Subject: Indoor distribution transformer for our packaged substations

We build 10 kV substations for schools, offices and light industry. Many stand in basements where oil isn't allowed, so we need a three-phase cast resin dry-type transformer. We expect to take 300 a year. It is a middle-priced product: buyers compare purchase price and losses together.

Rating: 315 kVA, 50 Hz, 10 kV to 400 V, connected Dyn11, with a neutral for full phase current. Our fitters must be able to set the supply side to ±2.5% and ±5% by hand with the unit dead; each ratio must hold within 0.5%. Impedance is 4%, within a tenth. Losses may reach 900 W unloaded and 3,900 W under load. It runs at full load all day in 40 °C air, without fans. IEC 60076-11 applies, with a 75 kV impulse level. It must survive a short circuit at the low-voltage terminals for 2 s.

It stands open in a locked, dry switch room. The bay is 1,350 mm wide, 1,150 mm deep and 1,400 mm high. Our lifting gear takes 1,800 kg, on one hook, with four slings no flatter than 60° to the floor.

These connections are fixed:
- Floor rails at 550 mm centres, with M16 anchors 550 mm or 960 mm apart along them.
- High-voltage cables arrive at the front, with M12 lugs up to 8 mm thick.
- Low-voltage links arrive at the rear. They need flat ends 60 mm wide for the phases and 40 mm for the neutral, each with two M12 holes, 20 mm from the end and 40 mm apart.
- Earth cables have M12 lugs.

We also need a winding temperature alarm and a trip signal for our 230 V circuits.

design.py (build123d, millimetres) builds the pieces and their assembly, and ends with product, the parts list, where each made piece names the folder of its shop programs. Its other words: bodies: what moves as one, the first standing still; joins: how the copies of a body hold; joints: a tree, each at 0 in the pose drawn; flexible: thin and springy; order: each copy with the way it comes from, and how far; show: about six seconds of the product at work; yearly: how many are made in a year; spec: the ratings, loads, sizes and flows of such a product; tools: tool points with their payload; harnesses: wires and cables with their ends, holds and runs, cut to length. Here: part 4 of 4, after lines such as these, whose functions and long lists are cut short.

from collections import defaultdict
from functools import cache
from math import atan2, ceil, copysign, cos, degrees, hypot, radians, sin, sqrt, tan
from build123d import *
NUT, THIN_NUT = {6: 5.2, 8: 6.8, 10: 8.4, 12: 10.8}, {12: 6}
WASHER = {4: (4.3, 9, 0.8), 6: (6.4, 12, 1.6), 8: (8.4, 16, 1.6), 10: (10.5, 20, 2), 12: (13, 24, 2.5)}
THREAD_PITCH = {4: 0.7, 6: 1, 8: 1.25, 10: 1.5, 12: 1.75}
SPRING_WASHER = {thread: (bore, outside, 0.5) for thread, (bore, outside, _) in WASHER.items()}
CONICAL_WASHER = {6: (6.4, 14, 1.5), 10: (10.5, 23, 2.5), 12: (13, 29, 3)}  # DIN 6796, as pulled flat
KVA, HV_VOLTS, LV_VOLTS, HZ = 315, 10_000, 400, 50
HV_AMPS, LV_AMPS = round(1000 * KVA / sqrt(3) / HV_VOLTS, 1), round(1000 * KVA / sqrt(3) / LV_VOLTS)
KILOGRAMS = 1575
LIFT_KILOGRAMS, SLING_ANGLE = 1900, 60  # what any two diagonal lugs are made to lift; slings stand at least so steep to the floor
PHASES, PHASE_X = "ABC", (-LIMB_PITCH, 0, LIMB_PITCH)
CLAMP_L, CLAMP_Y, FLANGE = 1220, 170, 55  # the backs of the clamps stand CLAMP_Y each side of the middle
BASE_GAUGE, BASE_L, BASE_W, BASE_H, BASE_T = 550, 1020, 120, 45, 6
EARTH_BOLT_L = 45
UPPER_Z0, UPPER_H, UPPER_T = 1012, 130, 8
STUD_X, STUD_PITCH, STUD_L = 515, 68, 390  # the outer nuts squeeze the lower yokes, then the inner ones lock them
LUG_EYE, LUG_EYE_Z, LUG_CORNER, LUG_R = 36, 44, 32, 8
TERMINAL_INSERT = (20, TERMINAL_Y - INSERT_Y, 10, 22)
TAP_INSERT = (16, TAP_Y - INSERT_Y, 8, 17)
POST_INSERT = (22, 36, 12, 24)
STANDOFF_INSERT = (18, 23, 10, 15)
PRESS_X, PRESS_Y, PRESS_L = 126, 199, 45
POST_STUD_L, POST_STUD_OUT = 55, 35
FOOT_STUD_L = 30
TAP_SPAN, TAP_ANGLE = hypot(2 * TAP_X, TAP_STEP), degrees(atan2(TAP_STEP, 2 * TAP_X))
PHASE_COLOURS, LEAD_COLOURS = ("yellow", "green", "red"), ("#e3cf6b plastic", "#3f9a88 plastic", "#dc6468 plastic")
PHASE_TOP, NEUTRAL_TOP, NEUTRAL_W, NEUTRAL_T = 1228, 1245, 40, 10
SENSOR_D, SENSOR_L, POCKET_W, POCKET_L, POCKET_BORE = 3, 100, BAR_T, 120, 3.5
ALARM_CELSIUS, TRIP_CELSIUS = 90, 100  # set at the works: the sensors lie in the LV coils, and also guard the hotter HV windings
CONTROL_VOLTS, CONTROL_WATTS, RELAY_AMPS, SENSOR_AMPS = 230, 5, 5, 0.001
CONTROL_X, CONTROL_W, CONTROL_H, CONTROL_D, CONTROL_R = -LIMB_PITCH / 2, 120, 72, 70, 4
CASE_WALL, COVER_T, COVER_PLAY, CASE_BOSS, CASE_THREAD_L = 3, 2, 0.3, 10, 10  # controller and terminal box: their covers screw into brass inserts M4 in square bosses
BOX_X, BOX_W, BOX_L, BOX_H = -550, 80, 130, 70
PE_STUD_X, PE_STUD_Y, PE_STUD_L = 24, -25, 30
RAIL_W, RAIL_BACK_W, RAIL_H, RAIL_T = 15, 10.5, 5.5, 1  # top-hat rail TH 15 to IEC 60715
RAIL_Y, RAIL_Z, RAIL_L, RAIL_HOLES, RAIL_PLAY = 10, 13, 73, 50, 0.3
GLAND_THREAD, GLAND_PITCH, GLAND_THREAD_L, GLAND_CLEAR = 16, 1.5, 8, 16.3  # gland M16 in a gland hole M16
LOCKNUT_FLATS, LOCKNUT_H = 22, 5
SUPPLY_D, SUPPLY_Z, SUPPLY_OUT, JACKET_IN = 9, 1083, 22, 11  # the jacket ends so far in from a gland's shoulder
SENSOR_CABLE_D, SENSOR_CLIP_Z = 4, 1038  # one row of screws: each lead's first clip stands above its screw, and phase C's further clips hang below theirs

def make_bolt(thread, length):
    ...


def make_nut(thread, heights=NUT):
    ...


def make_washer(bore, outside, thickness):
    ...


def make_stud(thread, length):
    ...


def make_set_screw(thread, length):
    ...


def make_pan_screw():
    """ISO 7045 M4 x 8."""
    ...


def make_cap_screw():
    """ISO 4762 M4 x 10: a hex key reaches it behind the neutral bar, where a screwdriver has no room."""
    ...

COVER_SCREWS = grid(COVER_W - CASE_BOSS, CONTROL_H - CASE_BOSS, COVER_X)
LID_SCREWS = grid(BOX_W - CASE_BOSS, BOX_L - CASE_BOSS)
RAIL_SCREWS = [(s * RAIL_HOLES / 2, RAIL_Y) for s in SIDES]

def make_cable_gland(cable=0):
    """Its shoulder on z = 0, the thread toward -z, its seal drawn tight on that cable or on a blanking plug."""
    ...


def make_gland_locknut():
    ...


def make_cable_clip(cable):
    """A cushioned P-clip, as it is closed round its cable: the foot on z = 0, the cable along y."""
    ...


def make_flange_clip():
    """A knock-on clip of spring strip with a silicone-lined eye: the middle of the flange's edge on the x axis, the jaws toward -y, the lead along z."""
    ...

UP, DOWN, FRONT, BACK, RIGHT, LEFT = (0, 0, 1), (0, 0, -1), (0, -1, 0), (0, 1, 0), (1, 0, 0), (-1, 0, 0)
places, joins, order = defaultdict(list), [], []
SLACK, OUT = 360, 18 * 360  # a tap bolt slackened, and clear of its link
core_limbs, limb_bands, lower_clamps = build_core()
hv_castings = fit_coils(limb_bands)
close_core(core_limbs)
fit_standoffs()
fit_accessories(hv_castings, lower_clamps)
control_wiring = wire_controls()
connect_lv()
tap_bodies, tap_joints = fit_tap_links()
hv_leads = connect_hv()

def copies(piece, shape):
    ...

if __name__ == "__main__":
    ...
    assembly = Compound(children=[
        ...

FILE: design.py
        *copies("Cable gland", make_cable_gland(SUPPLY_D)),  # Cable gland
        *copies("Site gland", make_cable_gland()),  # Site gland
        *copies("Gland locknut", make_gland_locknut()),  # Gland locknut
        *copies("Cable clip", make_cable_clip(SENSOR_CABLE_D)),  # Cable clip
        *copies("Flange clip", make_flange_clip()),  # Flange clip
        *copies("Supply clip", make_cable_clip(SUPPLY_D)),  # Supply clip
        *copies("Clamp stud", make_stud(12, STUD_L)),  # Clamp stud
        *copies("Post stud", make_stud(12, FOOT_STUD_L)),  # Post stud
        *copies("HV stud", make_stud(12, POST_STUD_L)),  # HV stud
        *copies("Pressure screw", make_set_screw(10, PRESS_L)),  # Pressure screw
        *copies("Earth bolt", make_bolt(12, EARTH_BOLT_L)),  # Earth bolt
        *copies("Earth stud", make_bolt(6, PE_STUD_L)),  # Earth stud
        *copies("Screw M4x8", make_pan_screw()),  # Screw M4x8
        *copies("Cap screw M4x10", make_cap_screw()),  # Cap screw M4x10
        *copies("Bolt M6x16", make_bolt(6, 16)),  # Bolt M6x16
        *copies("Bolt M8x16", make_bolt(8, 16)),  # Bolt M8x16
        *copies("Bolt M8x20", make_bolt(8, 20)),  # Bolt M8x20
        *copies("Bolt M10x20", make_bolt(10, 20)),  # Bolt M10x20
        *copies("Bolt M10x25", make_bolt(10, 25)),  # Bolt M10x25
        *copies("Bolt M10x30", make_bolt(10, 30)),  # Bolt M10x30
        *copies("Bolt M10x35", make_bolt(10, 35)),  # Bolt M10x35
        *copies("Bolt M12x35", make_bolt(12, 35)),  # Bolt M12x35
        *copies("Bolt M12x40", make_bolt(12, 40)),  # Bolt M12x40
        *copies("Bolt M12x45", make_bolt(12, 45)),  # Bolt M12x45
        *copies("Nut M6", make_nut(6)),  # Nut M6
        *copies("Nut M10", make_nut(10)),  # Nut M10
        *copies("Nut M12", make_nut(12)),  # Nut M12
        *copies("Thin nut M12", make_nut(12, THIN_NUT)),  # Thin nut M12
        *copies("Spring washer M4", make_washer(*SPRING_WASHER[4])),  # Spring washer M4
        *copies("Spring washer M8", make_washer(*SPRING_WASHER[8])),  # Spring washer M8
        *copies("Spring washer M10", make_washer(*SPRING_WASHER[10])),  # Spring washer M10
        *copies("Spring washer M12", make_washer(*SPRING_WASHER[12])),  # Spring washer M12
        *copies("Conical washer M6", make_washer(*CONICAL_WASHER[6])),  # Conical washer M6
        *copies("Conical washer M10", make_washer(*CONICAL_WASHER[10])),  # Conical washer M10
        *copies("Conical washer M12", make_washer(*CONICAL_WASHER[12])),  # Conical washer M12
        *copies("Washer M4", make_washer(*WASHER[4])),  # Washer M4
        *copies("Washer M6", make_washer(*WASHER[6])),  # Washer M6
        *copies("Washer M8", make_washer(*WASHER[8])),  # Washer M8
        *copies("Washer M10", make_washer(*WASHER[10])),  # Washer M10
        *copies("Washer M12", make_washer(*WASHER[12])),  # Washer M12
    ])


def made(material, finish, *names, **more):
    return {name: {"folder": name.lower().replace(" ", "_"), "material": material, "finish": finish, **more} for name in names}


def tapped(sizes):
    """The thread of an insert."""
    _, _, thread, depth = sizes
    return [{"male": False, "d": thread, "pitch": THREAD_PITCH[thread], "from": [0, 0, 0], "to": [0, 0, -depth]}]


def case_threads(spots, z):
    """The brass inserts M4 of a bought case."""
    return [{"male": False, "d": 4, "pitch": THREAD_PITCH[4], "from": [x, y, z], "to": [x, y, z - CASE_THREAD_L]} for x, y in spots]


def gland_thread(male, to):
    return [{"male": male, "d": GLAND_THREAD, "pitch": GLAND_PITCH, "from": [0, 0, 0], "to": [0, 0, to]}]


def sling_load():
    """The pull on a lifting lug: half the weight, as when two diagonal slings carry it all, on a sling that leans toward a hook over the middle."""
    eye, angle = places["Lifting lug"][0].position + (0, 0, LUG_EYE_Z + LUG_EYE / 2), radians(SLING_ANGLE)
    way = Vector(-eye.X, -eye.Y).normalized() * cos(angle) + (0, 0, sin(angle))
    return {"on": "Lifting lug-1", "newtons": round(LIFT_KILOGRAMS * 9.81 / 2 / sin(angle), -2), "way": [round(v, 2) for v in way], "at": list(eye)}


def each_phase(**moves):
    return {f"{joint.replace('_', ' ')} {phase}": value for joint, value in moves.items() for phase in PHASES}


BLUE, RED, BLOCK_RED, GLASS_EPOXY = "#5a93dc paint", "#a80a1a plastic", "#b01c20 plastic", "#c9b565 plastic"

product = {
    "name": "Three-phase cast resin dry-type transformer, 315 kVA, 10/0.4 kV",
    "yearly": 300,
    "pieces": {
        **made("mild steel S235", BLUE, "Base channel", "Lower clamp", "Filler plate", "Lifting lug", "Insulator tab", "Standoff bracket", "Neutral arm", "Neutral tab",
               "End beam", "Beam cheek", "Tie plate", "Front tie plate", "Tie pin"),
        **made("structural steel S355", BLUE, "Front upper clamp", "Rear upper clamp"),  # they bear the slings besides the coils' pressure
        **made("mild steel S235", "#3a4442 paint", "Centre plate", "Centre foot"),
        **made("mild steel S235", "zinc steel", "Pressure shim", "Beam shim"),
        **made("grain-oriented electrical steel", "#1e2024 paint", "Outer limb", "Centre limb", "Lower yoke", "Upper yoke"),
        **made("G10 laminate", GLASS_EPOXY, "Lower yoke liner", "Upper yoke liner", "Clamp packer", "Tie strip", "Limb barrier", "Yoke end pad", "Yoke spacer"),
        **made("GPO-3 laminate", "#5a2a24 plastic", "Foot pad"),
        **made("pultruded GRP", "#ddd6b8 plastic", "Core spacer", "Lower yoke spacer", "Upper yoke spacer", "Limb wedge", "End wedge", "Duct stick", "Bar stick", "Radial spacer", "Sensor pocket"),
        **made("insulation winding", "#e8e4d4 plastic", "Limb band", "Lower yoke band", "Upper yoke band", "Insulating cylinder", "LV edge strip", "LV top edge strip", "HV outer mesh"),
        **made("insulation winding", GLASS_EPOXY, "LV inner tube"),
        **made("insulation winding", RED, "LV wrap", "HV inner mesh"),
        **made("rubber EPDM", "white plastic", "Centring rod"),
        **made("silicone", BLOCK_RED, "Rubber pad"),
        **made("aluminium winding", "aluminium", "LV winding", "HV half winding", "HV lower half winding"),
        **made("cast epoxy", RED, "HV casting", "LV end seal", "Post insulator", "Standoff"),
        **made("cast epoxy", BLOCK_RED, "Lower block", "Upper block"),
        **made("aluminium 6101-T6", "tin", "Phase bar", "Finish bar"),
        **made("copper ETP", "tin", "Neutral bar", "Neutral terminal", "Short link", "Long link", "Tap link", "Earth strip", "Lead ferrule"),
        **made("copper ETP", "copper", "Terminal insert", threads=tapped(TERMINAL_INSERT)),
        **made("copper ETP", "copper", "Tap insert", threads=tapped(TAP_INSERT)),
        **made("brass C360", "brass", "Post insert", threads=tapped(POST_INSERT)),
        **made("brass C360", "brass", "Standoff insert", threads=tapped(STANDOFF_INSERT)),
        **made("polyester film", "#dcb040 plastic", "Coil label", "Warning sign"),
        **made("stainless steel 304", "stainless steel", "Nameplate"),
        "Short sleeve": {"bought": "heat-shrink busbar sleeve 10 kV, 25/10", "finish": "#c4584e plastic", "material": "rubber EPDM", "grams": 55},
        "Long sleeve": {"bought": "heat-shrink busbar sleeve 10 kV, 25/10, long", "finish": "#dc7c74 plastic", "material": "rubber EPDM", "grams": 90},
        **{f"{bar} sleeve {phase}": {"bought": f"heat-shrink busbar sleeve 1 kV, 50/25, {bar.lower()} bar {phase}", "finish": finish, "material": "rubber EPDM", "grams": 12}
           for bar in ("Phase", "Finish") for phase, finish in zip(PHASES, ("#e3c23c plastic", "#2f9a78 plastic", "#c4202c plastic"))},
        "Neutral sleeve": {"bought": "heat-shrink busbar sleeve 1 kV, 50/25, neutral bar", "finish": "dark grey plastic", "material": "rubber EPDM", "grams": 28},
        **{f"Lug sleeve {phase}": {"bought": f"heat-shrink sleeve 19/6, lead {phase}", "finish": finish, "material": "rubber EPDM", "grams": 1} for phase, finish in zip(PHASES, LEAD_COLOURS)},
        **{f"Cable lug M{d}": {"bought": f"crimp cable lug 35 mm2 M{d}", "finish": "tin", "material": "copper", "grams": 28} for d in (10, 12)},
        "Temperature sensor": {"bought": f"Pt100 temperature sensor {SENSOR_D} x {SENSOR_L}, three-wire, with its screened PTFE lead", "finish": "stainless steel", "material": "stainless steel 304", "grams": 8},
        "Temperature controller": {"bought": f"transformer temperature controller {CONTROL_VOLTS} V {CONTROL_WATTS} W, 3 Pt100 inputs, fused, alarm and trip relays {RELAY_AMPS} A set to {ALARM_CELSIUS} and {TRIP_CELSIUS} C",
                                   "finish": "light grey paint", "material": "ABS V0", "grams": 585, "threads": case_threads(COVER_SCREWS, CONTROL_D - COVER_T)},
        "Controller cover": {"bought": "cover of the terminal room, comes with the unit", "finish": "light grey paint", "material": "ABS V0", "grams": 15},
        "Terminal box": {"bought": f"enclosure IP54 {BOX_W} x {BOX_L} x {BOX_H} with ears, drilled to order", "finish": "light grey plastic", "material": "PC V0", "grams": 155,
                         "threads": case_threads(LID_SCREWS, BOX_H - COVER_T) + case_threads(RAIL_SCREWS, RAIL_Z)},
        "Box lid": {"bought": "lid with its seal, comes with the enclosure", "finish": "light grey plastic", "material": "PC V0", "grams": 45},
        "Terminal rail": {"bought": f"mounting rail TH 15 x {RAIL_H}, {RAIL_L} long", "finish": "zinc steel", "material": "mild steel S235", "grams": 13},
        "Terminal strip": {"bought": "rail terminals 500 V 24 A for 2.5 mm2: 6 screw terminals, 2 earth terminals and 2 end stops", "finish": "grey plastic", "material": "PA6 V0", "grams": 55},
        "Cable gland": {"bought": "cable gland M16 x 1.5 for 5 to 10 mm, with strain relief", "finish": "grey plastic", "material": "PA6 V0", "grams": 7, "threads": gland_thread(True, -GLAND_THREAD_L)},
        "Site gland": {"bought": "cable gland M16 x 1.5 for 5 to 10 mm, shut by a blanking plug", "finish": "grey plastic", "material": "PA6 V0", "grams": 8, "threads": gland_thread(True, -GLAND_THREAD_L)},
        "Gland locknut": {"bought": "gland locknut M16 x 1.5", "finish": "grey plastic", "material": "PA6 V0", "grams": 1, "threads": gland_thread(False, LOCKNUT_H)},
        "Flange clip": {"bought": f"knock-on spring clip for a flange of {UPPER_T} mm, with a silicone-lined eye for {SENSOR_CABLE_D} mm cable",
                        "finish": "zinc steel", "material": "spring steel", "grams": 2.4, "flexible": True},
        **{name: {"bought": f"P-clip DIN 3016 for {d} mm cable, stainless with a silicone cushion", "finish": "stainless steel", "material": "stainless steel 304", "grams": grams}
           for name, d, grams in (("Supply clip", SUPPLY_D, 4), ("Cable clip", SENSOR_CABLE_D, 3))},
        **{f"Conical washer M{d}": {"bought": f"conical spring washer DIN 6796 for M{d}", "finish": "zinc steel", "material": "spring steel", "grams": grams} for d, grams in ((6, 1.4), (10, 6.5), (12, 12))},
        "Clamp stud": {"bought": f"ROD M12x{STUD_L}"},
        "Post stud": {"bought": f"ROD M12x{FOOT_STUD_L}"},
        "HV stud": {"bought": f"ROD M12x{POST_STUD_L}"},
        "Pressure screw": {"bought": f"ISO4026 M10x{PRESS_L}", "finish": "zinc steel"},
        "Earth bolt": {"bought": f"ISO4017 M12x{EARTH_BOLT_L}"},
        "Earth stud": {"bought": f"ISO4017 M6x{PE_STUD_L}"},
        **{name: {"bought": name.replace(kind, standard), "finish": "zinc steel"} for name in places
           for kind, standard in (("Bolt", "ISO4017"), ("Nut", "ISO4032"), ("Thin nut", "ISO4035"), ("Screw", "ISO7045"), ("Cap screw", "ISO4762"), ("Washer", "ISO7089"), ("Spring washer", "DIN137")) if name.startswith(kind)},
    },
    "bodies": {"frame": [], **tap_bodies},
    "joins": joins,
    "joints": tap_joints,
    # Supply: 10 kV, 18.2 A from the site's breaker to the three HV studs; a lead of 35 mm2 runs from each to its coil's top terminal. The links of delta and taps carry 10.5 A.
    # Output: 400 V, 455 A at the three phase bars and the neutral terminal, in bars all the way.
    # Control: the site's two cables end in the terminal box, each circuit fused by the site at 6 A or less. A cable 7G1 runs on to the controller, core n from terminal n to terminal n:
    # 1 L and 2 N, 230 V 5 W; 3 and 4 the alarm contact, 5 and 6 the trip contact, 5 A each; 7 earth. A wire of 2.5 mm2 bonds terminal 8 to the earth stud.
    # Sensors: each Pt100 has its own screened lead of 3 x 0.22 mm2, which carries 1 mA and plugs into the controller.
    # Earth, bolted or welded all the way: a strip from each core stack to an end beam, then by the upper clamps, the three rear tie plates, the rear lower clamp and the base to the two earth bolts.
    # The three front tie plates are welded to the front lower clamp, which is bolted to the base likewise.
    # The faces that these bolts clamp are left bare of paint and greased.
    "harnesses": hv_leads + control_wiring,
    "order": order,
    "show": [
        {"move": each_phase(pivot_bolt=SLACK, tap_bolt=OUT), "seconds": 1.5},
        {"move": each_phase(tap_link=-2 * TAP_ANGLE), "seconds": 1.5},
        {"move": each_phase(tap_link=0), "seconds": 1.5},
        {"move": each_phase(pivot_bolt=0, tap_bolt=0), "seconds": 1.5},
    ],
    # It stands by itself; the site bolts it down through four of the holes in its base
    "spec": {
        "size": [CLAMP_L, BASE_L, NEUTRAL_TOP],
        "grams": 1000 * KILOGRAMS,
        "volts": HV_VOLTS, "amps": HV_AMPS, "hz": HZ, "bil_kv": 75, "cooling": "AN",
        "ka": 11.4,  # a short circuit at the LV bars
        "watts_lost": 790 + 3470,  # rated: without load, and under load at 120 C
        "ip": 0,  # IP00: an open unit for a locked switch room
        "loads": [sling_load()],  # the other three lugs are its mirror images
        "mates": [*[[f"Phase bar-{k}", "bar end 60"] for k in (1, 2, 3)], ["Neutral terminal-1", "bar end 40"],
                  *[[f"HV stud-{k}", "stud M12"] for k in (1, 2, 3)], *[[f"Earth bolt-{k}", "stud M12"] for k in (1, 2)]],
        "swap": {"pull": list(UP), "grip": "Lifting lug-1", "release": "terminal and anchor bolts", "live": False, "tools": True},  # a crane takes all four lugs
    },
}
